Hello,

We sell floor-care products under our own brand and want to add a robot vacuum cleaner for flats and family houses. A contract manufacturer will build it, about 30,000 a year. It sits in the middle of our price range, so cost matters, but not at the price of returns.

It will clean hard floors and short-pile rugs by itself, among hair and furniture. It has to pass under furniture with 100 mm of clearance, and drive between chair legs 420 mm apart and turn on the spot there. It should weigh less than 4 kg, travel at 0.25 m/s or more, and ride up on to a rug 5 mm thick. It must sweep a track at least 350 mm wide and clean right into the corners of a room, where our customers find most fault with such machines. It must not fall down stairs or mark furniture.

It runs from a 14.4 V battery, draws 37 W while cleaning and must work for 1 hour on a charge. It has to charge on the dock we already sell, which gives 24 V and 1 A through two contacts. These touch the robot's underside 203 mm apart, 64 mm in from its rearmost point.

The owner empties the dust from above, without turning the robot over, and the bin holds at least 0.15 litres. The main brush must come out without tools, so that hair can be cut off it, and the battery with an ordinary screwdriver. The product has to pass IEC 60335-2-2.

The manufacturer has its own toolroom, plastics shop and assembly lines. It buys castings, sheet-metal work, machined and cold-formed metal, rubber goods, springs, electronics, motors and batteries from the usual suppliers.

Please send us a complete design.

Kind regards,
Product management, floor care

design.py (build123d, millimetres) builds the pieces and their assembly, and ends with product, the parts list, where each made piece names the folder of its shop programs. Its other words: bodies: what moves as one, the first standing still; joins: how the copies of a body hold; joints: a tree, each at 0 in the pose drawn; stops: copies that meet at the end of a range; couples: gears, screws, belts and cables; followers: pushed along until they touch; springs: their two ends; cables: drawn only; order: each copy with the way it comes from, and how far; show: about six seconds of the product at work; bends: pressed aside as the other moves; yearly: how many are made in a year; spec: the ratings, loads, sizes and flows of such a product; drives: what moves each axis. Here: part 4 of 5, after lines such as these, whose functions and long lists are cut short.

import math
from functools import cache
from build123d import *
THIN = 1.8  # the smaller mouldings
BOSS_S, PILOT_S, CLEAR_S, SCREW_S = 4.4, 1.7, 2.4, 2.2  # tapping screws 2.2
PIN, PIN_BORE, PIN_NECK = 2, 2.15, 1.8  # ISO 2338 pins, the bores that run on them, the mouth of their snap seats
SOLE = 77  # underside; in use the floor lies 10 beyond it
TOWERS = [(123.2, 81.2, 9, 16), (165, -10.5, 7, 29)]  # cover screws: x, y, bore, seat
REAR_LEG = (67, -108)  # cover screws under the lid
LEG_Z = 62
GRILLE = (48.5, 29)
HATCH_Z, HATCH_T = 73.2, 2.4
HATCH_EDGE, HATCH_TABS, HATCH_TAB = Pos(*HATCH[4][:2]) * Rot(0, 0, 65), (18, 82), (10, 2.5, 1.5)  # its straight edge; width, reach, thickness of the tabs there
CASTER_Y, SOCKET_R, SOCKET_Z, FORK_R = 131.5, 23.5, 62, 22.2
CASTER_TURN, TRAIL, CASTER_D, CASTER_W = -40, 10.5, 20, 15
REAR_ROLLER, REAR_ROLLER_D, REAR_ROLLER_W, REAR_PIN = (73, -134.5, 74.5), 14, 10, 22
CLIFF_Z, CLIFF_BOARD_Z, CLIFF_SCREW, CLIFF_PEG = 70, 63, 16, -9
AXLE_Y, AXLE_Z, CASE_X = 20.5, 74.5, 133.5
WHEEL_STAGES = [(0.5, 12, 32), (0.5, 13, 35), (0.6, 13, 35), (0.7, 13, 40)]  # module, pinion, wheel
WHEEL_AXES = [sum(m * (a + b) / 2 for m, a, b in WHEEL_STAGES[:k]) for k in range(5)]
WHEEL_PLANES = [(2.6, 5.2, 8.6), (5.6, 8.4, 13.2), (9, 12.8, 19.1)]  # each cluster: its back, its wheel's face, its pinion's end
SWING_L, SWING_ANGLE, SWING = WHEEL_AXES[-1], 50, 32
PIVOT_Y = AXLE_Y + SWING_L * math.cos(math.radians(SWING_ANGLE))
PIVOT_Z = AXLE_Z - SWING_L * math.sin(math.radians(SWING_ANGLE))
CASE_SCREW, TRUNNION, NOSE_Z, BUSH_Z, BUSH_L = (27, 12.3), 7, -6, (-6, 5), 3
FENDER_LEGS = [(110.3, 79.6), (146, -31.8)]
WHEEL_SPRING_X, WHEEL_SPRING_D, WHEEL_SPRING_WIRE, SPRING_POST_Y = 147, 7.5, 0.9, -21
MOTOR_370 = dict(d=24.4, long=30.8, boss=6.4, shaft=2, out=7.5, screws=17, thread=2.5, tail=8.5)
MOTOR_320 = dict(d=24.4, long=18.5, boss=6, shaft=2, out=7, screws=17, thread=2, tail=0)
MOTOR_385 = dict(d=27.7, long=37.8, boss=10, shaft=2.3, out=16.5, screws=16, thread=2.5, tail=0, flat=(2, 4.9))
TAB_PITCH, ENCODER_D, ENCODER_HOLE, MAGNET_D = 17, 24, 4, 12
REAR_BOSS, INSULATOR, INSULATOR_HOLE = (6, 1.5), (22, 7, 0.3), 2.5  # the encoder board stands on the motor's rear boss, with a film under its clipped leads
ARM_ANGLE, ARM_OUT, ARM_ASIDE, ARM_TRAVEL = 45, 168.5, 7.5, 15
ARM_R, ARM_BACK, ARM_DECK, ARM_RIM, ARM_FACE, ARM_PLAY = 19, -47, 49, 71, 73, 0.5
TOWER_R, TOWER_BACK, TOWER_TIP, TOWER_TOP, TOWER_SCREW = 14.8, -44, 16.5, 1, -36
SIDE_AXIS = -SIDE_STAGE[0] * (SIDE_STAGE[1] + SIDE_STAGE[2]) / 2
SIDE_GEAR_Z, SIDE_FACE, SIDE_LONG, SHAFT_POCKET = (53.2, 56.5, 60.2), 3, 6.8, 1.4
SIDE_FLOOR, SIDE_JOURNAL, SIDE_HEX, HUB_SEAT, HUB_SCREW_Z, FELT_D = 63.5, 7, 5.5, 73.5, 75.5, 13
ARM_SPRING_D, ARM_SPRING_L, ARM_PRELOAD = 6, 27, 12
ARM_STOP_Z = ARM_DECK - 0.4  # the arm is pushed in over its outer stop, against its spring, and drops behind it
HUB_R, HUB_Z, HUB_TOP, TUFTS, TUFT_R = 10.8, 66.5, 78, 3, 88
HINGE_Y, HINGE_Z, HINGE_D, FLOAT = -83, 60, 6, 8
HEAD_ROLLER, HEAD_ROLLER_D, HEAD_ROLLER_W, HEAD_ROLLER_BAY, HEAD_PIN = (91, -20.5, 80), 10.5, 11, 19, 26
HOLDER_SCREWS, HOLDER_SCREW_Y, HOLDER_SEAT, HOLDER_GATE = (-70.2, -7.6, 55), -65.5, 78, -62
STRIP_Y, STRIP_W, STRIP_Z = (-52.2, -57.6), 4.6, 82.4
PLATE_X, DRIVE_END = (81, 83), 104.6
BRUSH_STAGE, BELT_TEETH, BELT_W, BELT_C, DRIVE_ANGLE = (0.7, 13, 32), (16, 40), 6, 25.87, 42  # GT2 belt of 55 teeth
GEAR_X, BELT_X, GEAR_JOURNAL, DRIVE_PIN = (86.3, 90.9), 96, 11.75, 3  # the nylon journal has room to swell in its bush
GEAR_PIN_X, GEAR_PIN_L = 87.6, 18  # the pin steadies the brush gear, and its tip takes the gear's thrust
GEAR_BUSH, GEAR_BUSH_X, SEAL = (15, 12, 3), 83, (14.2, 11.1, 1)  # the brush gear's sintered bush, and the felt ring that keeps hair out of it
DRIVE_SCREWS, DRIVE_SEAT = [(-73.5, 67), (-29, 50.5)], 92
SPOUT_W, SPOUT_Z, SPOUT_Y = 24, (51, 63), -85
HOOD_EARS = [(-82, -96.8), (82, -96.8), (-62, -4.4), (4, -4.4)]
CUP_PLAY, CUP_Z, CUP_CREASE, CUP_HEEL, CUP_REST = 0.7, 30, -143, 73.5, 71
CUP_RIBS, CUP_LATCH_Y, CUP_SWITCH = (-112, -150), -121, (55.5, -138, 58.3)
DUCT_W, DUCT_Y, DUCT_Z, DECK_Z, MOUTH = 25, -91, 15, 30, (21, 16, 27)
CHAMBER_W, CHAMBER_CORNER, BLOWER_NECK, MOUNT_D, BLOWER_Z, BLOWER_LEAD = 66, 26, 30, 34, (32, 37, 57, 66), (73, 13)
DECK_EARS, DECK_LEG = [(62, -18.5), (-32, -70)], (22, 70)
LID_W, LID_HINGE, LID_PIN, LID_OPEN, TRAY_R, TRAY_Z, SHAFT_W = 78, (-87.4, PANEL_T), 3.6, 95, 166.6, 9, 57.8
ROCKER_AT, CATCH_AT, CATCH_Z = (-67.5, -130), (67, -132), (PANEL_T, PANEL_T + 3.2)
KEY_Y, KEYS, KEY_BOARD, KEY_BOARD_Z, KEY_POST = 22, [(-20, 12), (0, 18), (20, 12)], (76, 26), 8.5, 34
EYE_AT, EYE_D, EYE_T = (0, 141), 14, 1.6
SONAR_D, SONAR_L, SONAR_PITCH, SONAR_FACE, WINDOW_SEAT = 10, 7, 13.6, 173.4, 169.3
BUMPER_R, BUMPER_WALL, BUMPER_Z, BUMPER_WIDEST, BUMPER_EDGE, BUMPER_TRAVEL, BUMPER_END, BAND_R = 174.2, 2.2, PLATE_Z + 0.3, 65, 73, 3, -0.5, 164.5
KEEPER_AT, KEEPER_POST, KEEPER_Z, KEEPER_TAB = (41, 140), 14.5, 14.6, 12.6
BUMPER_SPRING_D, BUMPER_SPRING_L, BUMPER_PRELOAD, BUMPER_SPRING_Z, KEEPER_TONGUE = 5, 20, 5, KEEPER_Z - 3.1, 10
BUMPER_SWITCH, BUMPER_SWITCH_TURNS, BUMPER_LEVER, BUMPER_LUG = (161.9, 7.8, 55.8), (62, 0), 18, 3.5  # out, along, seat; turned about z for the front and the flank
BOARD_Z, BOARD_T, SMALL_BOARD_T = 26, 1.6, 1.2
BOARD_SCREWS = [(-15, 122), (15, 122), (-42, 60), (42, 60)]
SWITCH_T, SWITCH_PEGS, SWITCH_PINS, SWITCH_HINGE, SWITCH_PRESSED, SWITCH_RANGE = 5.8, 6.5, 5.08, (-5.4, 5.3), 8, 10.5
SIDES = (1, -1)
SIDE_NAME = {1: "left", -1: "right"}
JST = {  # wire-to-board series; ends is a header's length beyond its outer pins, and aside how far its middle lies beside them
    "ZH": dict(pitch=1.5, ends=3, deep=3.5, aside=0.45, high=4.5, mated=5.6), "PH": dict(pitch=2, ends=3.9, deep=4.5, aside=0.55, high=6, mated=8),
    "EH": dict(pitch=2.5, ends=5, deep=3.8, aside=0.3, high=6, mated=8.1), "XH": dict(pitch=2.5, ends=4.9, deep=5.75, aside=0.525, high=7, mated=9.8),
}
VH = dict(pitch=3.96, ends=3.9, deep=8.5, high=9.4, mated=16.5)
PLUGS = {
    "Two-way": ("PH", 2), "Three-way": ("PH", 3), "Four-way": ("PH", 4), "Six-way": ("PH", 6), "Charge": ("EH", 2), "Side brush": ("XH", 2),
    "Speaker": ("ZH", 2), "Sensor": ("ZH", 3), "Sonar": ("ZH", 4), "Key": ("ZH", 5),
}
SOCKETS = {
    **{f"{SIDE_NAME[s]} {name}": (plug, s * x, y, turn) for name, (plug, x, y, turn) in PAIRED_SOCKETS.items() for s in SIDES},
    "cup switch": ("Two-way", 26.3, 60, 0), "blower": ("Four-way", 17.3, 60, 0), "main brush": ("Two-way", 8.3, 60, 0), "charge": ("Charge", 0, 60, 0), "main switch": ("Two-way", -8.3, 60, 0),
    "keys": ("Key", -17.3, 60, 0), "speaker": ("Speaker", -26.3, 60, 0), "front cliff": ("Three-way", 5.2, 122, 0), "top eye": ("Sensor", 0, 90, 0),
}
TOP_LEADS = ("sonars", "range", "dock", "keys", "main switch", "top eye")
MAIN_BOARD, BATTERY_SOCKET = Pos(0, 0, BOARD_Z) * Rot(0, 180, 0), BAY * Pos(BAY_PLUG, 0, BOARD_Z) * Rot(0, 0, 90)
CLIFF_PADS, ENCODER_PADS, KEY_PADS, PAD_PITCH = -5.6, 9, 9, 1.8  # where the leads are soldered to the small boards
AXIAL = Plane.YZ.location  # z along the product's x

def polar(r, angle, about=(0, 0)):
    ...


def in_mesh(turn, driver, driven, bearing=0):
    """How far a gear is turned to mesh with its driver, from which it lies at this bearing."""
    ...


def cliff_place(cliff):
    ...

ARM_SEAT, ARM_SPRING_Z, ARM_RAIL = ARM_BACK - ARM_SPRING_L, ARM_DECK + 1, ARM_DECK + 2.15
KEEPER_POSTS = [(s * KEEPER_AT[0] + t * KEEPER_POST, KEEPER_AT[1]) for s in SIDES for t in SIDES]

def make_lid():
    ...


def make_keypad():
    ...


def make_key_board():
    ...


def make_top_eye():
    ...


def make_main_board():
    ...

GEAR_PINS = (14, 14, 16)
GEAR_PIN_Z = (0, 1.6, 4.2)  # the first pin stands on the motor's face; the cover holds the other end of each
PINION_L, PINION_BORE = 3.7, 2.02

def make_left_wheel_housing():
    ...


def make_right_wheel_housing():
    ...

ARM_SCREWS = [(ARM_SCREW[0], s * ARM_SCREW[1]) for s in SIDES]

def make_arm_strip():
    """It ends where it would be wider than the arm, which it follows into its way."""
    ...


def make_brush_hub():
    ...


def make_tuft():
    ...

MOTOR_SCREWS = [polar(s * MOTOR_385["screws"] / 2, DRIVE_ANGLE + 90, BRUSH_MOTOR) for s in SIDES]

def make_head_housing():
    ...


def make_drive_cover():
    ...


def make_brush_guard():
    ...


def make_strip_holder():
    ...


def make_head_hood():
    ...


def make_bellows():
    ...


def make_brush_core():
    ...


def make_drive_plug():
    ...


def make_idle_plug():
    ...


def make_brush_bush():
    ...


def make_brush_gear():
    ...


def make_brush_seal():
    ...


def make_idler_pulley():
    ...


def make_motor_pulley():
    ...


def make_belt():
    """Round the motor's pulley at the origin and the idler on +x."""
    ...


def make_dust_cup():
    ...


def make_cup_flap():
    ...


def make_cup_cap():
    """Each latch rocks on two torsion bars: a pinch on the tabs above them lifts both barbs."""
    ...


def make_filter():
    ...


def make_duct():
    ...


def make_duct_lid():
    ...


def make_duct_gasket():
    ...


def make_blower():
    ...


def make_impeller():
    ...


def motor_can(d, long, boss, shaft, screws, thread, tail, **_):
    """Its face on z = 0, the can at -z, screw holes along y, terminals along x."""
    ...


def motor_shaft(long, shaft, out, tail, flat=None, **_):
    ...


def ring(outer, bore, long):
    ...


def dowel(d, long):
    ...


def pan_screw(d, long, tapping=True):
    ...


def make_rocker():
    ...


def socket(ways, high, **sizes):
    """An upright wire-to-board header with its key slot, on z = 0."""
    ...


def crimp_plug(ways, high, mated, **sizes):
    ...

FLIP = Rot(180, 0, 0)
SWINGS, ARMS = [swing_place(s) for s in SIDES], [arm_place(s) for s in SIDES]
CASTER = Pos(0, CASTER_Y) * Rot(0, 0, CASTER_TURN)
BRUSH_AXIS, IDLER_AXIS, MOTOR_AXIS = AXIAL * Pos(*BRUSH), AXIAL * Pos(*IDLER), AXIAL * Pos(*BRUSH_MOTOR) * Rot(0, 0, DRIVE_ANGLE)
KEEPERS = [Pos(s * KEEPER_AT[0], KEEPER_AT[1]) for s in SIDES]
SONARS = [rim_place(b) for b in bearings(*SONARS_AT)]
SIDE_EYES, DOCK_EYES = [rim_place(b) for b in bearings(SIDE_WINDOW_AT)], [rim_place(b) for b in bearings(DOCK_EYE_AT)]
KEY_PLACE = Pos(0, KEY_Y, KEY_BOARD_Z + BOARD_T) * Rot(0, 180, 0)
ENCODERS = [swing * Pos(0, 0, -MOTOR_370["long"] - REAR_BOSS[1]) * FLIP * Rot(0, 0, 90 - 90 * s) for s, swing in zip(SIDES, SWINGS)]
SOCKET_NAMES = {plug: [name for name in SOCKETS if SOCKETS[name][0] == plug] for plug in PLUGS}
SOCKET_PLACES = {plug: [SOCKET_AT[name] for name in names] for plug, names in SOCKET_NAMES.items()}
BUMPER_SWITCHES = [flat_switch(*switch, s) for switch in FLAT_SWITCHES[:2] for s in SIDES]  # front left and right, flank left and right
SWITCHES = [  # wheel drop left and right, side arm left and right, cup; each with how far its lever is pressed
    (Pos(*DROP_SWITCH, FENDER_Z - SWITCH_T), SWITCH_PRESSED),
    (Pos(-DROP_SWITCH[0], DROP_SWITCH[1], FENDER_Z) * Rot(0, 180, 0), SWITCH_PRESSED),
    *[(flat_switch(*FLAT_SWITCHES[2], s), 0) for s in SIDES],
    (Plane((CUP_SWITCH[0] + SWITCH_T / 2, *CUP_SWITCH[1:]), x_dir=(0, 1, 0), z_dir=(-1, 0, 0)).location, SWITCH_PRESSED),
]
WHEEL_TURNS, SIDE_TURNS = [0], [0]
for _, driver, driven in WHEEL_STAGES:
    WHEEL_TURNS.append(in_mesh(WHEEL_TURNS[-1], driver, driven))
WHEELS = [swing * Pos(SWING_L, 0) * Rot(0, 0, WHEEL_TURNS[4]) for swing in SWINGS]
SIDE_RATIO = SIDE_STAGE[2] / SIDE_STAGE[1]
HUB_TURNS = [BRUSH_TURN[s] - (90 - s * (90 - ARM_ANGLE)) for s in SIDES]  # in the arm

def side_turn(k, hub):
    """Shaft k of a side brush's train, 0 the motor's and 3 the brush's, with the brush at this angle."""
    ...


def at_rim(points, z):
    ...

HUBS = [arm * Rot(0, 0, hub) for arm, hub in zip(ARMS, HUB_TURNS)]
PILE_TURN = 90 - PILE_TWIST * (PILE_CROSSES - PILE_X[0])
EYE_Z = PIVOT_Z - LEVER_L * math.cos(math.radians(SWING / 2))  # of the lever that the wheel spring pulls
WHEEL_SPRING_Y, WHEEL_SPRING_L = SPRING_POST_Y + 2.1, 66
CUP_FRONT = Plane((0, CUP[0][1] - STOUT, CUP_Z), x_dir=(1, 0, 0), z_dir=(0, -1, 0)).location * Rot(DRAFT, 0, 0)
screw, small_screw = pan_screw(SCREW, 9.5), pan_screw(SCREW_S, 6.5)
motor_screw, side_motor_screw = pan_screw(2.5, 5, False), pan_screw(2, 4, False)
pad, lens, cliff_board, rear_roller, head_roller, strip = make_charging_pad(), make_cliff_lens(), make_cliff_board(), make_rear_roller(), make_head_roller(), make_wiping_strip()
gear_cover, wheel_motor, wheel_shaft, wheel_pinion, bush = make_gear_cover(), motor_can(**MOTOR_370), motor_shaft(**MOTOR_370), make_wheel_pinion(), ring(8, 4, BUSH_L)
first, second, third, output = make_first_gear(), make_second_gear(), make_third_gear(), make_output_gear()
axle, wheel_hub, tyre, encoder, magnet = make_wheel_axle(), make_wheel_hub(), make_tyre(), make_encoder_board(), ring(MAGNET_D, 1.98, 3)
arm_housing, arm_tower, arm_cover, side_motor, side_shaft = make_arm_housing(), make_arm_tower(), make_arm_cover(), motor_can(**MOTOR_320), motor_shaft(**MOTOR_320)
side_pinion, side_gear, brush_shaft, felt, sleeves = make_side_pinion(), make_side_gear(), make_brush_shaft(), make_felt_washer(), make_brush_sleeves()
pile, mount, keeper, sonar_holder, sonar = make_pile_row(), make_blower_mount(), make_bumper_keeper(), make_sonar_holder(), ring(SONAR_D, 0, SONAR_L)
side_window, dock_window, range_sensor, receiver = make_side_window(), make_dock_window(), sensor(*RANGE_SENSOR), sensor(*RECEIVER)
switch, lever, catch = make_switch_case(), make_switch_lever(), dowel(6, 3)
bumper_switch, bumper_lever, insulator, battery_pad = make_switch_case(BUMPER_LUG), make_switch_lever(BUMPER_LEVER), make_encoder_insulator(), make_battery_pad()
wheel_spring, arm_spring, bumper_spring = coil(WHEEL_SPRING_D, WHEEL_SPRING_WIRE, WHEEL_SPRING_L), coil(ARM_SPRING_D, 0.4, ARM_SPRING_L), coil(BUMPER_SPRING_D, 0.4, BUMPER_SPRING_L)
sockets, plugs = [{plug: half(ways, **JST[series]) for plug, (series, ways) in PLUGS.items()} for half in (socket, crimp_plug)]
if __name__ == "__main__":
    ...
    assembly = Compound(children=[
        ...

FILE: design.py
        *[swing * Pos(WHEEL_AXES[k + 1], 0, GEAR_PIN_Z[k]) * dowel(PIN, GEAR_PINS[k]) for swing in SWINGS for k in (0, 1)],  # Gear pin
        *[swing * Pos(WHEEL_AXES[3], 0, GEAR_PIN_Z[2]) * dowel(PIN, GEAR_PINS[2]) for swing in SWINGS],  # Long gear pin
        *[swing * Pos(WHEEL_AXES[1], 0, WHEEL_PLANES[0][0]) * Rot(0, 0, WHEEL_TURNS[1]) * first for swing in SWINGS],  # First gear
        *[swing * Pos(WHEEL_AXES[2], 0, WHEEL_PLANES[1][0]) * Rot(0, 0, WHEEL_TURNS[2]) * second for swing in SWINGS],  # Second gear
        *[swing * Pos(WHEEL_AXES[3], 0, WHEEL_PLANES[2][0]) * Rot(0, 0, WHEEL_TURNS[3]) * third for swing in SWINGS],  # Third gear
        *[wheel * output for wheel in WHEELS],  # Output gear
        *[swing * Pos(SWING_L, 0, z) * bush for swing in SWINGS for z in BUSH_Z],  # Axle bush
        *[wheel * axle for wheel in WHEELS],  # Wheel axle
        *[wheel * wheel_hub for wheel in WHEELS],  # Wheel hub
        *[wheel * tyre for wheel in WHEELS],  # Tyre
        *[place * Pos(0, 0, -REAR_BOSS[1]) * insulator for place in ENCODERS],  # Encoder insulator
        *[place * encoder for place in ENCODERS],  # Encoder board
        *[place * Pos(0, 0, 3.6) * magnet for place in ENCODERS],  # Encoder magnet
        Location() * make_left_wheel_housing(),  # Left wheel housing-1
        Location() * make_right_wheel_housing(),  # Right wheel housing-1
        *[place * FLIP * screw for place in at_rim(FENDER_LEGS, LEG_Z - 2)],  # Wheel housing screw
        *[place * Rot(-90, 0, 0) * wheel_spring for place in at_rim([(WHEEL_SPRING_X, WHEEL_SPRING_Y)], EYE_Z)],  # Wheel spring
        # side arms and brushes
        *[arm * arm_housing for arm in ARMS],  # Arm housing
        *[arm * make_arm_strip() for arm in ARMS],  # Arm strip
        *[arm * arm_tower for arm in ARMS],  # Arm tower
        *[arm * arm_cover for arm in ARMS],  # Arm cover
        *[arm * Pos(*at, ARM_RIM) * small_screw for arm in ARMS for at in ARM_SCREWS],  # Arm cover screw
        *[arm * Pos(TOWER_SCREW, 0, ARM_DECK + 2) * pan_screw(SCREW_S, 9.5) for arm in ARMS],  # Tower screw
        *[arm * Pos(SIDE_AXIS, 0, ARM_DECK) * side_motor for arm in ARMS],  # Side motor
        *[arm * Pos(SIDE_AXIS, 0, ARM_DECK) * side_shaft for arm in ARMS],  # Side motor shaft
        *[arm * Pos(SIDE_AXIS, s * MOTOR_320["screws"] / 2, ARM_DECK + 2) * side_motor_screw for arm in ARMS for s in SIDES],  # Side motor screw
        *[arm * Pos(SIDE_AXIS, 0, SIDE_GEAR_Z[1] - PINION_L - 0.3) * side_turn(0, hub) * side_pinion for arm, hub in zip(ARMS, HUB_TURNS)],  # Side pinion
        *[arm * Pos(x, 0, SIDE_GEAR_Z[k]) * side_turn(k + 1, hub) * side_gear for arm, hub in zip(ARMS, HUB_TURNS) for k, x in enumerate((0, SIDE_AXIS))],  # Side gear
        *[arm * Pos(x, 0, z) * dowel(PIN, 14) for arm in ARMS for x, z in ((0, ARM_DECK + 1), (SIDE_AXIS, ARM_RIM - 14))],  # Side gear pin
        *[hub * brush_shaft for hub in HUBS],  # Brush shaft
        *[arm * Pos(0, 0, HUB_Z + 1.5) * felt for arm in ARMS],  # Felt washer
        *[hub * make_brush_hub() for hub in HUBS],  # Brush hub
        *[hub * sleeves for hub in HUBS],  # Brush sleeves
        *[hub * Rot(0, 0, 360 * k / TUFTS) * make_tuft() for hub in HUBS for k in range(TUFTS)],  # Tuft
        *[hub * Pos(0, 0, HUB_SCREW_Z) * screw for hub in HUBS],  # Brush screw
        *[arm * Pos(ARM_SEAT, 0, ARM_SPRING_Z) * AXIAL * arm_spring for arm in ARMS],  # Arm spring
        # brush head
        Location() * make_head_housing(),  # Head housing-1
        Location() * make_drive_cover(),  # Drive cover-1
        *[AXIAL * Pos(*at, DRIVE_SEAT + 1.5) * pan_screw(SCREW_S, 9.5) for at in DRIVE_SCREWS],  # Drive cover screw
        MOTOR_AXIS * Pos(0, 0, PLATE_X[0]) * motor_can(**MOTOR_385),  # Brush motor-1
        MOTOR_AXIS * Pos(0, 0, PLATE_X[0]) * motor_shaft(**MOTOR_385),  # Brush motor shaft-1
        *[AXIAL * Pos(*at, PLATE_X[1]) * motor_screw for at in MOTOR_SCREWS],  # Motor screw
        MOTOR_AXIS * make_motor_pulley(),  # Motor pulley-1
        MOTOR_AXIS * Pos(0, 0, BELT_X) * make_belt(),  # Belt-1
        IDLER_AXIS * Rot(0, 0, in_mesh(0, BRUSH_STAGE[2], BRUSH_STAGE[1], 180 + DRIVE_ANGLE)) * make_idler_pulley(),  # Idler pulley-1
        IDLER_AXIS * Pos(0, 0, PLATE_X[0] + 1) * dowel(DRIVE_PIN, 22),  # Idler pin-1
        BRUSH_AXIS * make_brush_gear(),  # Brush gear-1
        BRUSH_AXIS * Pos(0, 0, GEAR_PIN_X) * dowel(DRIVE_PIN, GEAR_PIN_L),  # Brush gear pin-1
        BRUSH_AXIS * Pos(0, 0, GEAR_BUSH_X) * ring(*GEAR_BUSH),  # Gear bush-1
        BRUSH_AXIS * Pos(0, 0, GEAR_BUSH_X - SEAL[2]) * make_brush_seal(),  # Brush seal-1
        BRUSH_AXIS * make_brush_core(),  # Brush core-1
        *[BRUSH_AXIS * Rot(0, 0, PILE_TURN + a) * pile for a in (0, 180)],  # Orange pile
        *[BRUSH_AXIS * Rot(0, 0, PILE_TURN + a) * pile for a in (90, 270)],  # Blue pile
        BRUSH_AXIS * make_drive_plug(),  # Drive plug-1
        BRUSH_AXIS * make_idle_plug(),  # Idle plug-1
        BRUSH_AXIS * make_brush_bush(),  # Brush bush-1
        Location() * make_brush_guard(),  # Brush guard-1
        Location() * make_strip_holder(),  # Strip holder-1
        *[Pos(x, HOLDER_SCREW_Y, HOLDER_SEAT + 1.1) * screw for x in HOLDER_SCREWS],  # Holder screw
        Pos(0, STRIP_Y[0], STRIP_Z) * strip,  # Blue strip-1
        Pos(0, STRIP_Y[1], STRIP_Z) * strip,  # Grey strip-1
        *[place * AXIAL * head_roller for place in at_rim([HEAD_ROLLER], HEAD_ROLLER[2])],  # Head roller
        *[place * AXIAL * Pos(0, 0, -HEAD_PIN / 2) * dowel(PIN, HEAD_PIN) for place in at_rim([HEAD_ROLLER], HEAD_ROLLER[2])],  # Head roller pin
        Location() * make_bellows(),  # Bellows-1
        Location() * make_head_hood(),  # Head hood-1
        *[Pos(*at, HINGE_Z - THIN) * FLIP * screw for at in HOOD_EARS],  # Hood screw
        # air path
        Location() * make_dust_cup(),  # Dust cup-1
        CUP_FRONT * Pos(0, sum(SPOUT_Z) / 2 - CUP_Z - 2, 0) * make_cup_flap(),  # Cup flap-1
        Location() * make_filter(),  # Filter-1
        Location() * make_cup_cap(),  # Cup cap-1
        Location() * make_duct(),  # Duct-1
        Location() * make_duct_lid(),  # Duct lid-1
        Pos(0, DUCT_Y, (DUCT_Z + DECK_Z) / 2 - 1) * Rot(90, 0, 0) * make_duct_gasket(),  # Duct gasket-1
        *[Pos(*at, z - 2) * FLIP * screw for at, z in ((DECK_EARS[0], DECK_Z), (DECK_EARS[1], DECK_Z), (DECK_LEG, LEG_Z))],  # Duct screw
        Pos(*GRILLE) * make_blower(),  # Blower-1
        Pos(*GRILLE) * make_impeller(),  # Impeller-1
        *[place * mount for place in (Pos(*GRILLE, DECK_Z), Pos(*GRILLE, BLOWER_Z[3] + 2) * FLIP)],  # Blower mount
        # boards, switches, top
        MAIN_BOARD * make_main_board(),  # Main board-1
        *[Pos(*at, BOARD_Z - BOARD_T) * FLIP * small_screw for at in BOARD_SCREWS],  # Board screw
        *[place * sockets["Two-way"] for place in SOCKET_PLACES["Two-way"]],  # Two-way socket
        *[place * plugs["Two-way"] for place in SOCKET_PLACES["Two-way"]],  # Two-way plug
        *[place * sockets["Three-way"] for place in SOCKET_PLACES["Three-way"]],  # Three-way socket
        *[place * plugs["Three-way"] for place in SOCKET_PLACES["Three-way"]],  # Three-way plug
        *[place * sockets["Four-way"] for place in SOCKET_PLACES["Four-way"]],  # Four-way socket
        *[place * plugs["Four-way"] for place in SOCKET_PLACES["Four-way"]],  # Four-way plug
        *[place * sockets["Six-way"] for place in SOCKET_PLACES["Six-way"]],  # Six-way socket
        *[place * plugs["Six-way"] for place in SOCKET_PLACES["Six-way"]],  # Six-way plug
        *[place * sockets["Charge"] for place in SOCKET_PLACES["Charge"]],  # Charge socket
        *[place * plugs["Charge"] for place in SOCKET_PLACES["Charge"]],  # Charge plug
        *[place * sockets["Side brush"] for place in SOCKET_PLACES["Side brush"]],  # Side brush socket
        *[place * plugs["Side brush"] for place in SOCKET_PLACES["Side brush"]],  # Side brush plug
        *[place * sockets["Speaker"] for place in SOCKET_PLACES["Speaker"]],  # Speaker socket
        *[place * plugs["Speaker"] for place in SOCKET_PLACES["Speaker"]],  # Speaker plug
        *[place * sockets["Sensor"] for place in SOCKET_PLACES["Sensor"]],  # Sensor socket
        *[place * plugs["Sensor"] for place in SOCKET_PLACES["Sensor"]],  # Sensor plug
        *[place * sockets["Sonar"] for place in SOCKET_PLACES["Sonar"]],  # Sonar socket
        *[place * plugs["Sonar"] for place in SOCKET_PLACES["Sonar"]],  # Sonar plug
        *[place * sockets["Key"] for place in SOCKET_PLACES["Key"]],  # Key socket
        *[place * plugs["Key"] for place in SOCKET_PLACES["Key"]],  # Key plug
        BATTERY_SOCKET * socket(3, **VH),  # Battery socket-1
        BATTERY_SOCKET * crimp_plug(3, **VH),  # Battery plug-1
        *[place * switch for place, _ in SWITCHES],  # Microswitch
        *[place * Pos(*SWITCH_HINGE) * Rot(0, 0, -pressed) * Pos(*SWITCH_HINGE).inverse() * lever for place, pressed in SWITCHES],  # Microswitch lever
        *[place * bumper_switch for place in BUMPER_SWITCHES],  # Bumper switch
        *[place * bumper_lever for place in BUMPER_SWITCHES],  # Bumper switch lever
        Pos(*ROCKER_AT, TRAY_Z) * Rot(0, 0, 90) * FLIP * make_rocker(),  # Main switch-1
        Pos(0, KEY_Y) * make_keypad(),  # Keypad-1
        KEY_PLACE * make_key_board(),  # Key board-1
        *[place * small_screw for place in at_rim([(KEY_POST, KEY_Y)], KEY_BOARD_Z + BOARD_T)],  # Key board screw
        Pos(*EYE_AT) * make_top_eye(),  # Top eye-1
        *[place * side_window for place in SIDE_EYES],  # Side window
        *[place * Pos(0, 0, WINDOW_SEAT) * range_sensor for place in SIDE_EYES],  # Range sensor
        *[place * dock_window for place in DOCK_EYES],  # Dock window
        *[place * receiver for place in (*[eye * Pos(0, 0, WINDOW_SEAT) for eye in DOCK_EYES], Pos(*EYE_AT, EYE_T) * FLIP)],  # Infrared receiver
        *[place * keeper for place in KEEPERS],  # Bumper keeper
        *[Pos(*at, KEEPER_Z + THIN) * screw for at in KEEPER_POSTS],  # Keeper screw
        *[place * Pos(0, KEEPER_TAB, BUMPER_SPRING_Z) * Rot(90, 0, 0) * bumper_spring for place in KEEPERS],  # Bumper spring
        *[place * sonar_holder for place in SONARS],  # Sonar holder
        *[place * Pos(s * SONAR_PITCH / 2, 0, SONAR_FACE - SONAR_L) * sonar for place in SONARS for s in SIDES],  # Sonar
        Location() * make_lid(),  # Lid-1
        *[Pos(*CATCH_AT, z) * catch for z in CATCH_Z],  # Catch magnet
        *[place * screw for place in (*[place for tower in TOWERS for place in at_rim([tower], tower[3])], *[place * FLIP for place in at_rim([REAR_LEG], LEG_Z - 2)])],  # Cover screw
    ])


# ======== product ========
def spot(place, x=0.0, y=0.0, z=0.0):
    return [round(v, 3) for v in (place * Pos(x, y, z)).position]


def way(place, x=0.0, y=0.0, z=1.0):
    return [round(v, 5) for v in (place * Pos(x, y, z)).position - place.position]


def copies(name, *numbers):
    return [f"{name}-{k}" for k in numbers]


def made(material, finish, *names, **more):
    return {name: {"folder": name.lower().replace(" ", "_"), "material": material, "finish": finish, **more} for name in names}


def bought(what, *names, **more):
    return {name: {"bought": what, **more} for name in names}


def motor(what, name, grams, screws, thread, **_):
    holes = [{"male": False, "d": thread, "pitch": {2: 0.4, 2.5: 0.45}[thread], "from": [0, s * screws / 2, 0], "to": [0, s * screws / 2, -3.5]} for s in SIDES]
    return {**bought(what, name, material="steel", finish="zinc steel", grams=grams, threads=holes), **bought(what, f"{name} shaft", material="steel", finish="steel", grams=round(grams / 50, 1))}


def hinge(name, on, moves, place, **more):
    return {"name": name, "type": "hinge", "on": on, "moves": moves, "at": spot(place), "axis": way(place), **more}


def put(names, come, travel=30):
    return {"put": [names] if isinstance(names, str) else names, "from": come, "travel": travel}


def group(name, first, *steps):
    return {"group": name, "steps": [{"put": [first] if isinstance(first, str) else first}, *steps]}


UP, DOWN, LEFT, RIGHT = [0, 0, 1], [0, 0, -1], [1, 0, 0], [-1, 0, 0]
GREY, GLOSS, BLACK, WHITE, SMOKE = "#45454e plastic", "#50505b plastic", "#17171b plastic", "#f0f0ec plastic", "#0d0d10 plastic"
BLOWER = "brushless DC motor with centrifugal fan and scroll, 14.4 V 20 W, 14000 rpm, ball bearings, with driver and speed signal"
JST_ORDER = {"ZH": ("B{}B-ZR", "ZHR", 1), "PH": ("B{}B-PH-K", "PHR", 2), "EH": ("B{}B-EH-A", "EHR", 3), "XH": ("B{}B-XH-A", "XHP", 3)}  # header, plug, amperes
SWITCH_NAMES = ["left drop switch", "right drop switch", "left arm switch", "right arm switch", "cup switch", "left bumper switch", "right bumper switch", "left flank switch", "right flank switch"]
SWITCH_CAMS = ["Left gear case-1", "Right gear case-1", "Arm housing-1", "Arm housing-2", "Dust cup-1", *["Bumper-1"] * 4]
LEVERS = [*copies("Microswitch lever", 1, 2, 3, 4, 5), *copies("Bumper switch lever", 1, 2, 3, 4)]
BUMPER_STRIPS = ["Front bumper strip-1", "Left bumper strip-1", "Right bumper strip-1"]
BUMPER_SWITCH_NAME = "subminiature microswitch with long lever and solder lugs, 13 x 6, 3 A, 0.25 N"

pieces = {
    **made("PC-ABS", GREY, "Chassis", "Battery hatch", "Arm housing", "Arm tower", "Arm cover"),
    **made("PC-ABS", GLOSS, "Left gear case", "Right gear case", "Gear cover", "Head housing", "Drive cover", "Brush guard", "Strip holder", "Brush hub"),
    **made("PC-ABS", "#2c2c33 plastic", "Bumper", "Wheel hub"),
    **made("PC-ABS", "#a9a9ad plastic", "Top cover"),
    **made("ABS", BLACK, "Left wheel housing", "Right wheel housing", "Head hood", "Duct", "Duct lid", "Bumper keeper", "Brush core", "Drive plug", "Cup cap"),
    **made("PC", WHITE, "Top panel", "Lid"),
    **made("PC", SMOKE, "Dust cup", "Cliff lens", "Top eye", "Side window", "Dock window"),
    **made("acetal (POM)", GLOSS, "Caster fork", "Rear roller"),
    **made("acetal (POM)", "#2c2c33 plastic", "Caster roller"),
    **made("acetal (POM)", "#80706a plastic", "Head roller"),
    **made("acetal (POM)", WHITE, "First gear", "Third gear", "Side gear", "Idler pulley", "Motor pulley", "Brush bush"),
    **made("PA6", "#e6dfc8 plastic", "Second gear", "Output gear", "Brush shaft", "Brush gear"),
    **made("PA6", BLACK, "Idle plug"),
    **made("brass C360", "brass", "Wheel pinion", "Side pinion"),
    **made("brass C260", "nickel", "Charging pad"),
    **made("cold-heading steel C10C", "zinc steel", "Wheel axle", "Caster stem"),
    **made("TPE", "#232325 rubber", "Tyre", "Blower mount", "Sonar holder"),
    **made("TPE", "#232325 rubber", "Bellows", flexible=True),
    **made("TPE", "#e8e6e2 rubber", "Brush sleeves"),
    **made("TPE", "#8a8a90 rubber", "Front bumper strip", "Left bumper strip", "Right bumper strip", "Arm strip"),  # a non-marking grade
    **made("silicone", "#c8c8cc rubber", "Keypad"),
    **made("rubber EPDM", "black rubber", "Cup flap"),
    **made("foam", "#202020 foam", "Battery pad", "Duct gasket"),
    **made("felt", "white felt", "Felt washer", "Brush seal"),
    **made("PET", WHITE, "Encoder insulator"),
    **made("fabric", "#1a1a1c fabric", "Speaker cloth"),
    **made("spring steel", "steel", "Wheel spring", "Arm spring", "Bumper spring"),
    **made("FR4", "green", "Main board", "Key board", "Cliff board", "Encoder board"),
    **motor("brushed DC motor 370, 14.4 V, 5600 rpm, 3 mN m rated, 20 mN m and 1.1 A at stall, with rear shaft", "Wheel motor", 52, **MOTOR_370),
    **motor("brushed DC motor 320, 14.4 V, 9500 rpm, 0.9 mN m rated, 5 mN m and 0.45 A at stall", "Side motor", 28, **MOTOR_320),
    **motor("brushed DC motor 385, 14.4 V, 9500 rpm, 8 mN m rated, 50 mN m and 3.6 A at stall, with a flat on its shaft", "Brush motor", 75, **MOTOR_385),
    **bought(BLOWER, "Blower", material="steel and PBT", finish=BLACK, grams=130),
    **bought(BLOWER, "Impeller", material="steel and PBT", finish=WHITE, grams=28),
    **bought("lithium-ion battery pack 14.4 V 3 Ah, four 18650 cells, with protection circuit, thermistor and pull tab", "Battery", material="cells in shrink sleeve", finish="#2a5fb0 plastic", grams=230),
    **{f"{plug} socket": {"bought": f"JST {series} header {JST_ORDER[series][0].format(n)}, keyed, {JST_ORDER[series][2]} A", "material": "PA66 and brass", "finish": WHITE, "grams": round(0.035 * n * JST[series]["pitch"], 2)}
       for plug, (series, n) in PLUGS.items()},
    **{f"{plug} plug": {"bought": f"JST {series} plug {JST_ORDER[series][1]}-{n} with crimp contacts, keyed, {JST_ORDER[series][2]} A", "material": "PA66 and bronze", "finish": WHITE, "grams": round(0.04 * n * JST[series]["pitch"], 2)}
       for plug, (series, n) in PLUGS.items()},
    **bought("JST VH header B3P-VH, keyed, 10 A", "Battery socket", material="PA66 and brass", finish=WHITE, grams=0.9),
    **bought("JST VH plug VHR-3N with crimp contacts, keyed, 10 A", "Battery plug", material="PA66 and brass", finish=WHITE, grams=1.6),
    **bought("subminiature microswitch with lever, 13 x 6, 3 A", "Microswitch", material="pbt", finish="black plastic", grams=0.5),
    **bought("subminiature microswitch with lever, 13 x 6, 3 A", "Microswitch lever", material="stainless steel 301", finish="stainless steel", grams=0.1),
    **bought(BUMPER_SWITCH_NAME, "Bumper switch", material="pbt", finish="black plastic", grams=0.5),
    **bought(BUMPER_SWITCH_NAME, "Bumper switch lever", material="stainless steel 301", finish="stainless steel", grams=0.15),
    **bought("SWITCH rocker", "Main switch"),
    **bought("voice loudspeaker, 20 mm, 32 ohm, 0.5 W", "Loudspeaker", material="steel", finish="zinc steel", grams=2.5),
    **bought("ultrasonic transducer 40 kHz, 10 x 7", "Sonar", material="aluminium", finish=BLACK, grams=1),
    **bought("infrared distance sensor module 3.3 V, 21 x 9 x 7", "Range sensor", material="plastic", finish=BLACK, grams=2),
    **bought("infrared receiver module 38 kHz 3.3 V", "Infrared receiver", material="plastic", finish=BLACK, grams=0.4),
    **bought("multipole ferrite ring magnet 12 x 2 x 3", "Encoder magnet", material="plastic-bonded ferrite", finish="#303030 plastic", grams=1.2),
    **bought("sintered bronze bush 4 x 8 x 3", "Axle bush", material="sintered bronze SINT-A50, oil-soaked", finish="bronze", grams=1),
    **bought("sintered bronze bush 12 x 15 x 3", "Gear bush", material="sintered bronze SINT-A50, oil-soaked", finish="bronze", grams=1.3),
    **bought("timing belt round-tooth 2 mm, 6 wide, endless, 110 long, 55 teeth", "Belt", material="rubber", finish="black rubber", grams=0.9, flexible=True),
    **bought("pleated polyester filter cartridge 98 x 67 x 11 with a foam rim", "Filter", material="foam", finish=WHITE, grams=12),
    **bought("nylon bristle tuft 60 long", "Tuft", material="nylon bristles", finish="#ecebe8 fabric", grams=0.3, flexible=True),
    **bought("nylon pile strip 6 x 8.5, orange", "Orange pile", material="nylon pile fabric", finish="#b0560f fabric", grams=3),
    **bought("nylon pile strip 6 x 8.5, dark blue", "Blue pile", material="nylon pile fabric", finish="#17154a fabric", grams=3),
    **bought("pile strip 4.6 x 3.4, blue", "Blue strip", material="pile fabric", finish="#2f55b5 fabric", grams=1),
    **bought("pile strip 4.6 x 3.4, grey", "Grey strip", material="pile fabric", finish="#5a5654 fabric", grams=1),
    **bought("MAGNET 6x3", "Catch magnet"),
    **bought("DIN6799 3.2", "Caster clip"),
    **bought("ISO2338 2x14", "Gear pin", "Side gear pin"),
    **bought("ISO2338 2x16", "Long gear pin"),
    **bought("ISO2338 2x22", "Roller pin"),
    **bought("ISO2338 2x26", "Head roller pin"),
    **bought("ISO2338 3x22", "Idler pin"),
    **bought("ISO2338 3x18", "Brush gear pin"),
    **bought("TAPPING 2.9x9.5", "Hatch screw", "Wheel housing screw", "Hood screw", "Duct screw", "Keeper screw", "Cover screw", "Brush screw", "Holder screw"),
    **bought("TAPPING 2.2x6.5", "Cliff screw", "Gear cover screw", "Arm cover screw", "Board screw", "Key board screw"),
    **bought("TAPPING 2.2x9.5", "Tower screw", "Drive cover screw"),
    **bought("ISO7045 M2.5x5", "Motor screw"),  # both with a nylon locking patch
    **bought("ISO7045 M2x4", "Side motor screw"),
}

bodies = {
    "frame": ["Chassis-1"],
    "bumper": ["Bumper-1", *BUMPER_STRIPS, *copies("Sonar holder", 1, 2, 3, 4), *copies("Sonar", *range(1, 9))],
    "lid": ["Lid-1", "Catch magnet-1"],
    "cup": ["Dust cup-1", "Cup flap-1", "Filter-1", "Cup cap-1"],
    "impeller": ["Impeller-1"],
    "caster": ["Caster fork-1", "Caster stem-1", "Caster clip-1", "Roller pin-3"],
    "caster roller": ["Caster roller-1"],
    "head": ["Head housing-1", "Drive cover-1", *copies("Drive cover screw", 1, 2), "Brush motor-1", *copies("Motor screw", 5, 6), "Belt-1", "Idler pin-1", "Brush gear pin-1", "Brush bush-1", "Gear bush-1", "Brush seal-1",
             "Brush guard-1", "Strip holder-1", *copies("Holder screw", 1, 2, 3), "Blue strip-1", "Grey strip-1", *copies("Head roller pin", 1, 2)],
    "main brush": ["Brush core-1", "Brush gear-1", "Drive plug-1", "Idle plug-1", *copies("Orange pile", 1, 2), *copies("Blue pile", 1, 2)],
    "brush idler": ["Idler pulley-1"],
    "brush rotor": ["Brush motor shaft-1", "Motor pulley-1"],
    **{f"{name} lever": [lever] for name, lever in zip(SWITCH_NAMES, LEVERS)},
}

joints = [
    hinge("head float", "frame", "head", AXIAL * Pos(HINGE_Y, HINGE_Z), range=[0, FLOAT], holds_by="load"),
    hinge("main brush", "head", "main brush", BRUSH_AXIS),
    hinge("brush idler", "head", "brush idler", IDLER_AXIS * Pos(0, 0, BELT_X)),
    hinge("brush rotor", "head", "brush rotor", MOTOR_AXIS * Pos(0, 0, PLATE_X[0])),
    hinge("blower", "frame", "impeller", Pos(*GRILLE, BLOWER_Z[2])),
    hinge("caster swivel", "frame", "caster", CASTER * Pos(0, 0, SOCKET_Z)),
    hinge("caster roll", "caster", "caster roller", CASTER * Pos(0, TRAIL, SOLE) * AXIAL),
    {"name": "bumper", "type": "slide", "on": "frame", "moves": "bumper", "at": [0, KEEPER_AT[1], BUMPER_Z], "axis": [0, -1, 0], "range": [0, BUMPER_TRAVEL]},
    hinge("lid", "frame", "lid", AXIAL * Pos(*LID_HINGE), range=[0, LID_OPEN], lifted=True, holds_by=copies("Catch magnet", 1, 2)),
    {"name": "cup", "type": "slide", "on": "frame", "moves": "cup", "at": [0, CUP_LATCH_Y, CUP_Z], "axis": DOWN, "range": [0, SOLE], "comes_out": True, "lifted": True, "after": {"lid": 90}},
    *[hinge(name, "frame", f"{name} lever", place * Pos(*SWITCH_HINGE, SWITCH_T / 2) * FLIP, range=[-pressed, SWITCH_RANGE - pressed]) for name, (place, pressed) in zip(SWITCH_NAMES, SWITCHES + [(at, 0) for at in BUMPER_SWITCHES])],
]
stops = [
    {"joint": "head float", "at": 0, "between": ["Head housing-1", "Head hood-1"]},
    {"joint": "head float", "at": FLOAT, "between": ["Head housing-1", "Chassis-1"]},
    *[{"joint": "bumper", "at": end, "between": ["Bumper-1", "Top cover-1"]} for end in (0, BUMPER_TRAVEL)],
    {"joint": "lid", "at": LID_OPEN, "between": ["Lid-1", "Top cover-1"]},
    {"joint": "cup", "at": 0, "between": ["Dust cup-1", "Chassis-1"]},
]
couples = [
    {"follows": "brush idler", "drive": "main brush", "ratio": -BRUSH_STAGE[2] / BRUSH_STAGE[1], "between": ["Idler pulley-1", "Brush gear-1"]},
    {"follows": "brush rotor", "drive": "brush idler", "between": ["Motor pulley-1", "Idler pulley-1"], "belt": "Belt-1"},
]
drives = [
    {"joint": "main brush", "by": ["Brush motor-1", "Brush motor shaft-1"], "rated": 0.042, "peak": 0.14, "speed": 7800},
    {"joint": "blower", "by": ["Blower-1", "Impeller-1"], "rated": 0.009, "peak": 0.015, "speed": 84000},
]
springs = [{"copy": f"Bumper spring-{k}", "from": ["frame", spot(place, 0, KEEPER_TAB - BUMPER_SPRING_L, BUMPER_SPRING_Z)], "to": ["bumper", spot(place, 0, KEEPER_TAB, BUMPER_SPRING_Z)]} for k, place in enumerate(KEEPERS, 1)]
CONNECTORS = {**{plug: len(places) for plug, places in SOCKET_PLACES.items()}, "Battery": 1}
TOP_PLUGS = [f"{plug} plug-{k}" for plug, names in SOCKET_NAMES.items() for k, name in enumerate(names, 1) if name.endswith(TOP_LEADS)]
joins = [
    *[[pad, "Battery hatch-1", "glue"] for pad in copies("Battery pad", 1, 2)], ["Speaker cloth-1", "Chassis-1", "glue"], ["Loudspeaker-1", "Chassis-1", "glue"],
    ["Caster stem-1", "Caster fork-1", "press"], ["Caster clip-1", "Caster stem-1", "snap"], ["Roller pin-3", "Caster fork-1", "snap"],
    ["Motor pulley-1", "Brush motor shaft-1", "press"], ["Idler pin-1", "Head housing-1", "press"], ["Brush gear pin-1", "Drive cover-1", "press"], ["Gear bush-1", "Head housing-1", "press"],
    ["Drive plug-1", "Brush core-1", "glue"], ["Idle plug-1", "Brush core-1", "glue"],
    *[[row, "Brush core-1", "glue"] for row in (*copies("Orange pile", 1, 2), *copies("Blue pile", 1, 2))],
    ["Brush guard-1", "Head housing-1", "snap"], ["Blue strip-1", "Strip holder-1", "glue"], ["Grey strip-1", "Strip holder-1", "glue"],
    ["Head roller pin-1", "Head housing-1", "snap"], ["Head roller pin-2", "Brush guard-1", "snap"],
    ["Bellows-1", "Chassis-1", "glue"],  # its sleeve grips the head's spout and bends as the head floats
    ["Cup cap-1", "Dust cup-1", "snap"], ["Cup flap-1", "Dust cup-1", "glue"], ["Duct lid-1", "Duct-1", "weld"], ["Duct gasket-1", "Duct-1", "glue"],
    ["Blower mount-1", "Blower-1", "press"], ["Blower mount-2", "Blower-1", "press"], ["Blower mount-1", "Duct-1", "press"],
    ["Main switch-1", "Top cover-1", "press"],  # it is held by its own spring barbs, and each plug by its friction lock
    *[[switch, "Chassis-1", "press"] for switch in (*copies("Microswitch", 3, 4, 5), *copies("Bumper switch", 1, 2, 3, 4))], ["Top eye-1", "Top cover-1", "glue"], ["Infrared receiver-3", "Top eye-1", "glue"],
    *[[f"{name} socket-{k}", other, how] for name, count in CONNECTORS.items() for k in range(1, count + 1) for other, how in (("Main board-1", "solder"), (f"{name} plug-{k}", "press"))],
    ["Top panel-1", "Top cover-1", "glue"], ["Catch magnet-1", "Lid-1", "glue"], ["Catch magnet-2", "Top cover-1", "glue"],
    *[[strip, "Bumper-1", "overmould"] for strip in BUMPER_STRIPS],
    *[[f"Sonar holder-{k}", "Bumper-1", "glue"] for k in (1, 2, 3, 4)], *[[f"Sonar-{k}", f"Sonar holder-{(k + 1) // 2}", "press"] for k in range(1, 9)],
]
units = []  # what is built on the bench first
for k, (s, swing, arm) in enumerate(zip(SIDES, SWINGS, ARMS), 1):
    side = SIDE_NAME[s]
    one, two = (lambda name: f"{name}-{k}"), (lambda name: copies(name, 2 * k - 1, 2 * k))
    case, housing = f"{side.title()} gear case-1", f"{side.title()} wheel housing-1"
    out, back, inward = way(swing), way(swing, z=-1), way(arm, -1, 0, 0)
    train = [f"{side} {name}" for name in ("wheel rotor", "first gear", "second gear", "third gear", "wheel")]
    wheels, pinions = [one(n) for n in ("First gear", "Second gear", "Third gear", "Output gear")], [one(n) for n in ("Wheel pinion", "First gear", "Second gear", "Third gear")]
    side_train = [f"{side} {name}" for name in ("side rotor", "first side gear", "second side gear", "brush")]
    side_gears, tufts = [one("Side pinion"), *two("Side gear"), one("Brush shaft")], copies("Tuft", *range(3 * k - 2, 3 * k + 1))
    bodies |= {
        f"{side} wheel arm": [case, one("Gear cover"), *two("Gear cover screw"), one("Wheel motor"), *two("Motor screw"), *two("Gear pin"), one("Long gear pin"), *two("Axle bush"), one("Encoder insulator"), one("Encoder board")],
        train[0]: [one("Wheel motor shaft"), one("Wheel pinion"), one("Encoder magnet")],
        **{name: [gear] for name, gear in zip(train[1:4], wheels)},
        train[4]: [one("Wheel hub"), one("Tyre"), one("Wheel axle"), one("Output gear")],
        f"{side} arm": [one("Arm housing"), one("Arm strip"), one("Arm tower"), one("Arm cover"), *two("Arm cover screw"), one("Tower screw"), one("Side motor"), *two("Side motor screw"), *two("Side gear pin"), one("Felt washer")],
        side_train[0]: [one("Side motor shaft"), one("Side pinion")],
        **{name: [gear] for name, gear in zip(side_train[1:3], side_gears[1:3])},
        side_train[3]: [one("Brush shaft"), one("Brush hub"), one("Brush sleeves"), one("Brush screw"), *tufts],
        f"{side} rear roller": [one("Rear roller")],
        f"{side} head roller": [one("Head roller")],
    }
    joints += [
        hinge(f"{side} swing", "frame", f"{side} wheel arm", AXIAL * Pos(PIVOT_Y, PIVOT_Z, s * CASE_X), range=[0, SWING]),
        *[hinge(name, f"{side} wheel arm", name, Pos(*spot(swing, x)) * AXIAL) for name, x in zip(train, WHEEL_AXES)],
        {"name": f"{side} arm", "type": "slide", "on": "frame", "moves": f"{side} arm", "at": spot(arm, z=ARM_DECK), "axis": inward, "range": [0, ARM_TRAVEL]},
        *[hinge(name, f"{side} arm", name, arm * Pos(x, 0, SIDE_FLOOR)) for name, x in zip(side_train, (SIDE_AXIS, 0, SIDE_AXIS, 0))],
        hinge(f"{side} rear roller", "frame", f"{side} rear roller", Pos(s * REAR_ROLLER[0], *REAR_ROLLER[1:]) * AXIAL),
        hinge(f"{side} head roller", "head", f"{side} head roller", Pos(s * HEAD_ROLLER[0], *HEAD_ROLLER[1:]) * AXIAL),
    ]
    stops += [{"joint": f"{side} swing", "at": end, "between": [case, housing]} for end in (0, SWING)]
    stops += [{"joint": f"{side} arm", "at": end, "between": [one("Arm housing"), "Chassis-1"]} for end in (0, ARM_TRAVEL)]
    couples += [{"follows": train[i], "drive": train[i + 1], "ratio": -WHEEL_STAGES[i][2] / WHEEL_STAGES[i][1], "between": [pinions[i], wheels[i]]} for i in (3, 2, 1, 0)]
    couples += [{"follows": side_train[i], "drive": side_train[i + 1], "ratio": -SIDE_RATIO, "between": side_gears[i:i + 2]} for i in (2, 1, 0)]
    drives += [
        {"joint": f"{side} wheel", "by": [one("Wheel motor"), one("Wheel motor shaft")], "rated": 0.13, "peak": 0.5, "speed": 460},
        {"joint": f"{side} brush", "by": [one("Side motor"), one("Side motor shaft")], "rated": 0.035, "peak": 0.15, "speed": 900},
    ]
    springs += [
        {"copy": one("Wheel spring"), "from": ["frame", [s * WHEEL_SPRING_X, WHEEL_SPRING_Y, EYE_Z]], "to": [f"{side} wheel arm", [s * WHEEL_SPRING_X, WHEEL_SPRING_Y + WHEEL_SPRING_L, EYE_Z]]},
        {"copy": one("Arm spring"), "from": ["frame", spot(arm, ARM_SEAT, 0, ARM_SPRING_Z)], "to": [f"{side} arm", spot(arm, ARM_BACK, 0, ARM_SPRING_Z)]},
    ]
    joins += [
        *[[name, case, "press"] for name in (*two("Gear pin"), one("Long gear pin"), *two("Axle bush"))],
        [one("Wheel pinion"), one("Wheel motor shaft"), "glue"], [one("Encoder magnet"), one("Wheel motor shaft"), "press"], [one("Encoder board"), one("Wheel motor"), "solder"],
        [one("Wheel hub"), one("Wheel axle"), "press"], [one("Tyre"), one("Wheel hub"), "overmould"], [one("Arm strip"), one("Arm housing"), "overmould"], [one("Microswitch"), housing, "press"],
        [one("Side pinion"), one("Side motor shaft"), "glue"], [two("Side gear pin")[0], one("Arm housing"), "press"], [two("Side gear pin")[1], one("Arm cover"), "press"],
        *[[one("Brush sleeves"), name, "overmould"] for name in (one("Brush hub"), *tufts)],
        [one("Roller pin"), "Chassis-1", "snap"], [one("Charging pad"), "Chassis-1", "glue"], [one("Encoder insulator"), one("Wheel motor"), "glue"],
        [one("Side window"), "Top cover-1", "glue"], [one("Dock window"), "Top cover-1", "glue"], [one("Range sensor"), one("Side window"), "glue"], [one("Infrared receiver"), one("Dock window"), "glue"],
    ]
    units += [
        group(f"{side} wheel", one("Wheel hub"), {"put": [one("Tyre")], "in_place": "poured"}),
        group(f"{side} axle", one("Output gear"), put(one("Wheel axle"), out, 45)),
        group(f"{side} drive", case, put(two("Axle bush")[0], back), put(two("Axle bush")[1], out), put([one("Wheel motor"), one("Wheel motor shaft")], back, 45), put(two("Motor screw"), out),
              put(one("Wheel pinion"), out), put([*two("Gear pin"), one("Long gear pin")], out), *[put(gear, out) for gear in wheels[:3]], put(f"@{side} axle", out, 45), put(one("Gear cover"), out),
              put(two("Gear cover screw"), out), put(f"@{side} wheel", back, 45), put(one("Encoder insulator"), back), put(one("Encoder board"), back), put(one("Encoder magnet"), back)),
        group(f"{side} wheel module", housing, {"put": [f"@{side} drive"], "turn": {"at": [0, PIVOT_Y, PIVOT_Z], "axis": LEFT, "angle": SWING / 2}, "from": UP, "travel": 70},
              put([one("Microswitch"), one("Microswitch lever")], DOWN), put(one("Wheel spring"), DOWN)),
        group(f"{side} arm housing", one("Arm housing"), {"put": [one("Arm strip")], "in_place": "poured"}, put([one("Side motor"), one("Side motor shaft")], DOWN), put(two("Side motor screw"), UP), put(one("Arm tower"), DOWN), put(one("Tower screw"), UP, 35),
              put(one("Side pinion"), UP)),
        group(f"{side} arm", one("Arm cover"),  # the train is built in the cover, each gear on its pin
              *[put(name, DOWN) for name in (two("Side gear pin")[1], side_gears[3], side_gears[2], two("Side gear pin")[0], side_gears[1], f"@{side} arm housing")],
              put(two("Arm cover screw"), UP), put(one("Felt washer"), UP), put(one("Arm spring"), inward, 12)),
        group(f"{side} brush", [one("Brush hub"), *tufts], {"put": [one("Brush sleeves")], "in_place": "poured"}),
        group(f"{side} rear roller", one("Rear roller"), put(one("Roller pin"), LEFT)),
        group(f"{side} head roller", one("Head roller"), put(one("Head roller pin"), LEFT)),
        group(f"{side} keeper", one("Bumper keeper"), put(one("Bumper spring"), [0, 1, 0], 12)),
        group(f"{side} side window", one("Side window"), put(one("Range sensor"), way(SIDE_EYES[k - 1], z=-1))),
        group(f"{side} dock window", one("Dock window"), put(one("Infrared receiver"), way(DOCK_EYES[k - 1], z=-1))),
    ]
each = lambda name: [f"@{side} {name}" for side in SIDE_NAME.values()]
connectors = lambda half, names: [f"{name} {half}-{k}" for name in names for k in range(1, CONNECTORS[name] + 1)]
order = [
    *units,
    group("caster roller", "Caster roller-1", put("Roller pin-3", way(CASTER, 1, 0, 0))),
    group("caster", "Caster fork-1", put("Caster stem-1", UP, 40), put("@caster roller", UP)),
    group("drive cover", "Drive cover-1", put("Brush gear pin-1", RIGHT)),
    group("head", "Head housing-1", {"put": ["Brush motor-1", "Brush motor shaft-1"], "path": [[-16.7, 0, 0], [0, 0, -40]]}, put(copies("Motor screw", 5, 6), LEFT), put("Idler pin-1", LEFT),
          put("Brush seal-1", LEFT), put("Gear bush-1", LEFT), put("Brush gear-1", LEFT), put("Idler pulley-1", LEFT), put("Motor pulley-1", LEFT), {"put": ["Belt-1"], "in_place": "wound"}, put("@drive cover", LEFT), put(copies("Drive cover screw", 1, 2), LEFT),
          put("@left head roller", UP), put("Bellows-1", [0, -1, 0])),
    group("main board", "Main board-1", put(connectors("socket", PLUGS), DOWN), put("Battery socket-1", UP)),
    group("main brush", "Brush core-1", put("Drive plug-1", LEFT), put("Idle plug-1", RIGHT), {"put": [*copies("Orange pile", 1, 2), *copies("Blue pile", 1, 2)], "in_place": "wound"}, put("Brush bush-1", RIGHT)),
    group("guard", "Brush guard-1", put("Strip holder-1", UP), put(copies("Holder screw", 1, 2, 3), UP), put(["Blue strip-1", "Grey strip-1"], UP), put("@right head roller", UP)),
    group("cup", "Dust cup-1", {"put": ["Cup flap-1"], "path": [[0, -3, 0], [0, 0, -45]]}, put("Filter-1", DOWN), put("Cup cap-1", DOWN)),
    group("blower", ["Blower-1", "Impeller-1"], put("Blower mount-1", DOWN), put("Blower mount-2", UP)),
    group("duct", "Duct-1", put("Duct lid-1", DOWN), put("Duct gasket-1", [0, -1, 0])),
    group("hatch", "Battery hatch-1", put(copies("Battery pad", 1, 2), DOWN)),
    group("lid", "Lid-1", put("Catch magnet-1", UP)),
    group("top eye", "Top eye-1", put("Infrared receiver-3", UP)),
    group("bumper", "Bumper-1", {"put": BUMPER_STRIPS, "in_place": "poured"}, *[step for k, place in enumerate(SONARS, 1) for step in (put(f"Sonar holder-{k}", way(place), 12), put(copies("Sonar", 2 * k - 1, 2 * k), way(place, z=-1), 12))]),
    group("top", "Top cover-1", put("Catch magnet-2", DOWN), put("Main switch-1", DOWN), put("@top eye", UP),
          *[put(name, way(place), 15) for name, place in zip(each("side window") + each("dock window"), SIDE_EYES + DOCK_EYES)],
          put("Keypad-1", UP), put("Key board-1", UP), put(copies("Key board screw", 1, 2), UP), put("@bumper", UP, 60),
          *[{"put": [name], "path": [[0, -BUMPER_PRELOAD - 0.5, 0], [0, 0, 30]]} for name in each("keeper")], put(copies("Keeper screw", 1, 2, 3, 4), UP)),
    {"put": ["Chassis-1"]},
    put(copies("Charging pad", 1, 2), UP), put("Speaker cloth-1", UP), *[put(name, UP) for name in each("rear roller")], put("@caster", UP, 40), put("Caster clip-1", way(CASTER, 0, 1, 0), 8),
    put("Loudspeaker-1", DOWN, 60), *[put([lever.replace(" lever", ""), lever], DOWN, 60) for lever in LEVERS[2:]],
    *[put(copies(name, 1, 2, 3, 4, 5), DOWN, 60) for name in ("Cliff lens", "Cliff board", "Cliff screw")],
    put("@head", DOWN, 80), put("Head hood-1", DOWN, 60), put(copies("Hood screw", 1, 2, 3, 4), DOWN, 60),
    *[put(name, DOWN, 100) for name in each("wheel module")], put(copies("Wheel housing screw", 1, 2, 3, 4), DOWN, 60),
    *[{"put": [name], "path": [[0, 0, ARM_STOP_Z - ARM_RAIL], way(arm, ARM_PRELOAD + 1, 0, 0), [0, 0, -80]]} for name, arm in zip(each("arm"), ARMS)],
    put("@blower", DOWN, 70), put("@duct", DOWN, 60), put(copies("Duct screw", 1, 2, 3), DOWN, 60), put("@main board", DOWN), put(copies("Board screw", 1, 2, 3, 4), DOWN),
    put([name for name in connectors("plug", PLUGS) if name not in TOP_PLUGS], DOWN),
    put("@cup", DOWN, 80), put("@top", DOWN, 80), put(copies("Cover screw", 1, 2, 3, 4), UP, 70), put(copies("Cover screw", 5, 6), DOWN, 70), put(TOP_PLUGS, DOWN), put("@lid", DOWN), put("Top panel-1", DOWN),
    {"put": ["@main brush"], "path": [[-5.5, 0, 0], [0, 0, 45]]}, put("@guard", UP),
    *[put(name, UP) for name in each("brush")], put(copies("Brush screw", 1, 2), UP),
    put("Battery plug-1", UP, 60), put("Battery-1", UP, 50),
    {"put": ["@hatch"], "turn": {"at": spot(HATCH_EDGE, 0, -0.3, HATCH_Z + HATCH_TAB[2]), "axis": way(HATCH_EDGE, 1, 0, 0), "angle": 8}, "path": [way(HATCH_EDGE, 0, 3, 0.4), [0, 0, 30]]}, put(copies("Hatch screw", 1, 2), UP),
]


def runs(body, corners, bend):
    """Points along straight runs whose corners are bent to this radius."""
    spots = [Vector(c) for c in corners]
    ways = [(b - a).normalized() for a, b in zip(spots, spots[1:])]
    marks = [(spots[0], ways[0])]
    for corner, into, out in zip(spots[1:], ways, ways[1:]):
        reach = bend * math.tan(math.radians(into.get_angle(out)) / 2)
        marks += [(corner - into * reach, into), (corner + out * reach, out)] if reach > 0.25 else [(corner, (into + out).normalized())]
    return [[body, [round(v, 3) for v in at], [round(v, 5) for v in heading]] for at, heading in [*marks, (spots[-1], ways[-1])]]


def lead(d, colour, fixed, body=None, moving=()):
    """A cable on the frame; from there it may hang free to a moving body."""
    return {"d": d, "finish": f"{colour} rubber", "through": runs("frame", fixed, 3.15 * d) + (runs(body, moving, 3.15 * d) if body else [])}


def loom(colours, fixed, step, body=None, moving=(), d=0.8):
    """Cores laid round one line; at its end they fan out to a row of pads, one step apart."""
    count, step = len(colours), Vector(step)
    radius = d / 2 / math.sin(math.pi / count)
    marks = runs("frame", fixed, 3.15 * d + 2 * radius) + (runs(body, moving, 3.15 * d + 2 * radius) if body else [])
    across, last, shifts = Vector(1, 0, 0), Vector(marks[0][2]), []
    for heading in [Vector(mark[2]) for mark in marks]:
        across, last = across - (last + heading) * (across.dot(heading) / (1 + last.dot(heading))), heading
        shifts.append([across * x + heading.cross(across) * y for x, y in [polar(radius, 360 * k / count) for k in range(count)]])
    fanned = len(moving) or 1
    cores = sorted(range(count), key=lambda k: shifts[-fanned - 1][k].dot(step))
    ways = [[row[k] for row in shifts[:-fanned]] + [step * (place - (count - 1) / 2)] * fanned for place, k in enumerate(cores)]
    return [{"d": d, "finish": f"{colour} rubber", "through": [[on, [round(v, 3) for v in Vector(at) + shift], heading] for (on, at, heading), shift in zip(marks, way)]} for colour, way in zip(colours, ways)]


def lane(name, level, *corners, by=0):
    """From a plug of the main board up to this level and on through corners (x, y) or (x, y, z), moved sideways by so much."""
    run = [Vector(*SOCKETS[name][1:3], level), *[Vector(*c) if len(c) > 2 else Vector(*c, level) for c in corners]]
    normals = [Vector(a.Y - b.Y, b.X - a.X).normalized() for a, b in zip(run, run[1:])]
    run = [at + (a + b) * (by / (1 + a.dot(b))) for at, a, b in zip(run, normals[:1] + normals, normals + normals[-1:])]
    series, _ = PLUGS[SOCKETS[name][0]]
    return [(run[0].X, run[0].Y, BOARD_Z - BOARD_T - JST[series]["mated"]), *run]


HIGH, LOW, LOWEST = 9.8, 11.7, 13.6  # the levels at which cables cross under the top cover
POLES = ((1, "red"), (-1, "black"))
THREE, FOUR, SIX = ("red", "white", "black"), ("red", "white", "yellow", "black"), ("orange", "white", "red", "black", "yellow", "violet")
cliff_row = lambda c: way(cliff_place(c), 0, PAD_PITCH, 0)
cliff_pads = lambda c, z=CLIFF_BOARD_Z - SMALL_BOARD_T: spot(cliff_place(c), CLIFF_PADS, 0, z)
terminal = lambda k, pin, y=-5: spot(SWITCHES[k][0], pin * SWITCH_PINS, y, SWITCH_T / 2)
lug = lambda k, pin: spot(BUMPER_SWITCHES[k], pin * SWITCH_PINS, 0.6 - BUMPER_LUG, SWITCH_T / 2)
above = lambda at, z: (at[0], at[1], z)
drop = lambda line, z: [*line, above(tuple(line[-1]), z)]
tab = lambda k: spot(MOTOR_AXIS, k * TAB_PITCH / 2, 0, PLATE_X[0] - MOTOR_385["long"] - 3.5)
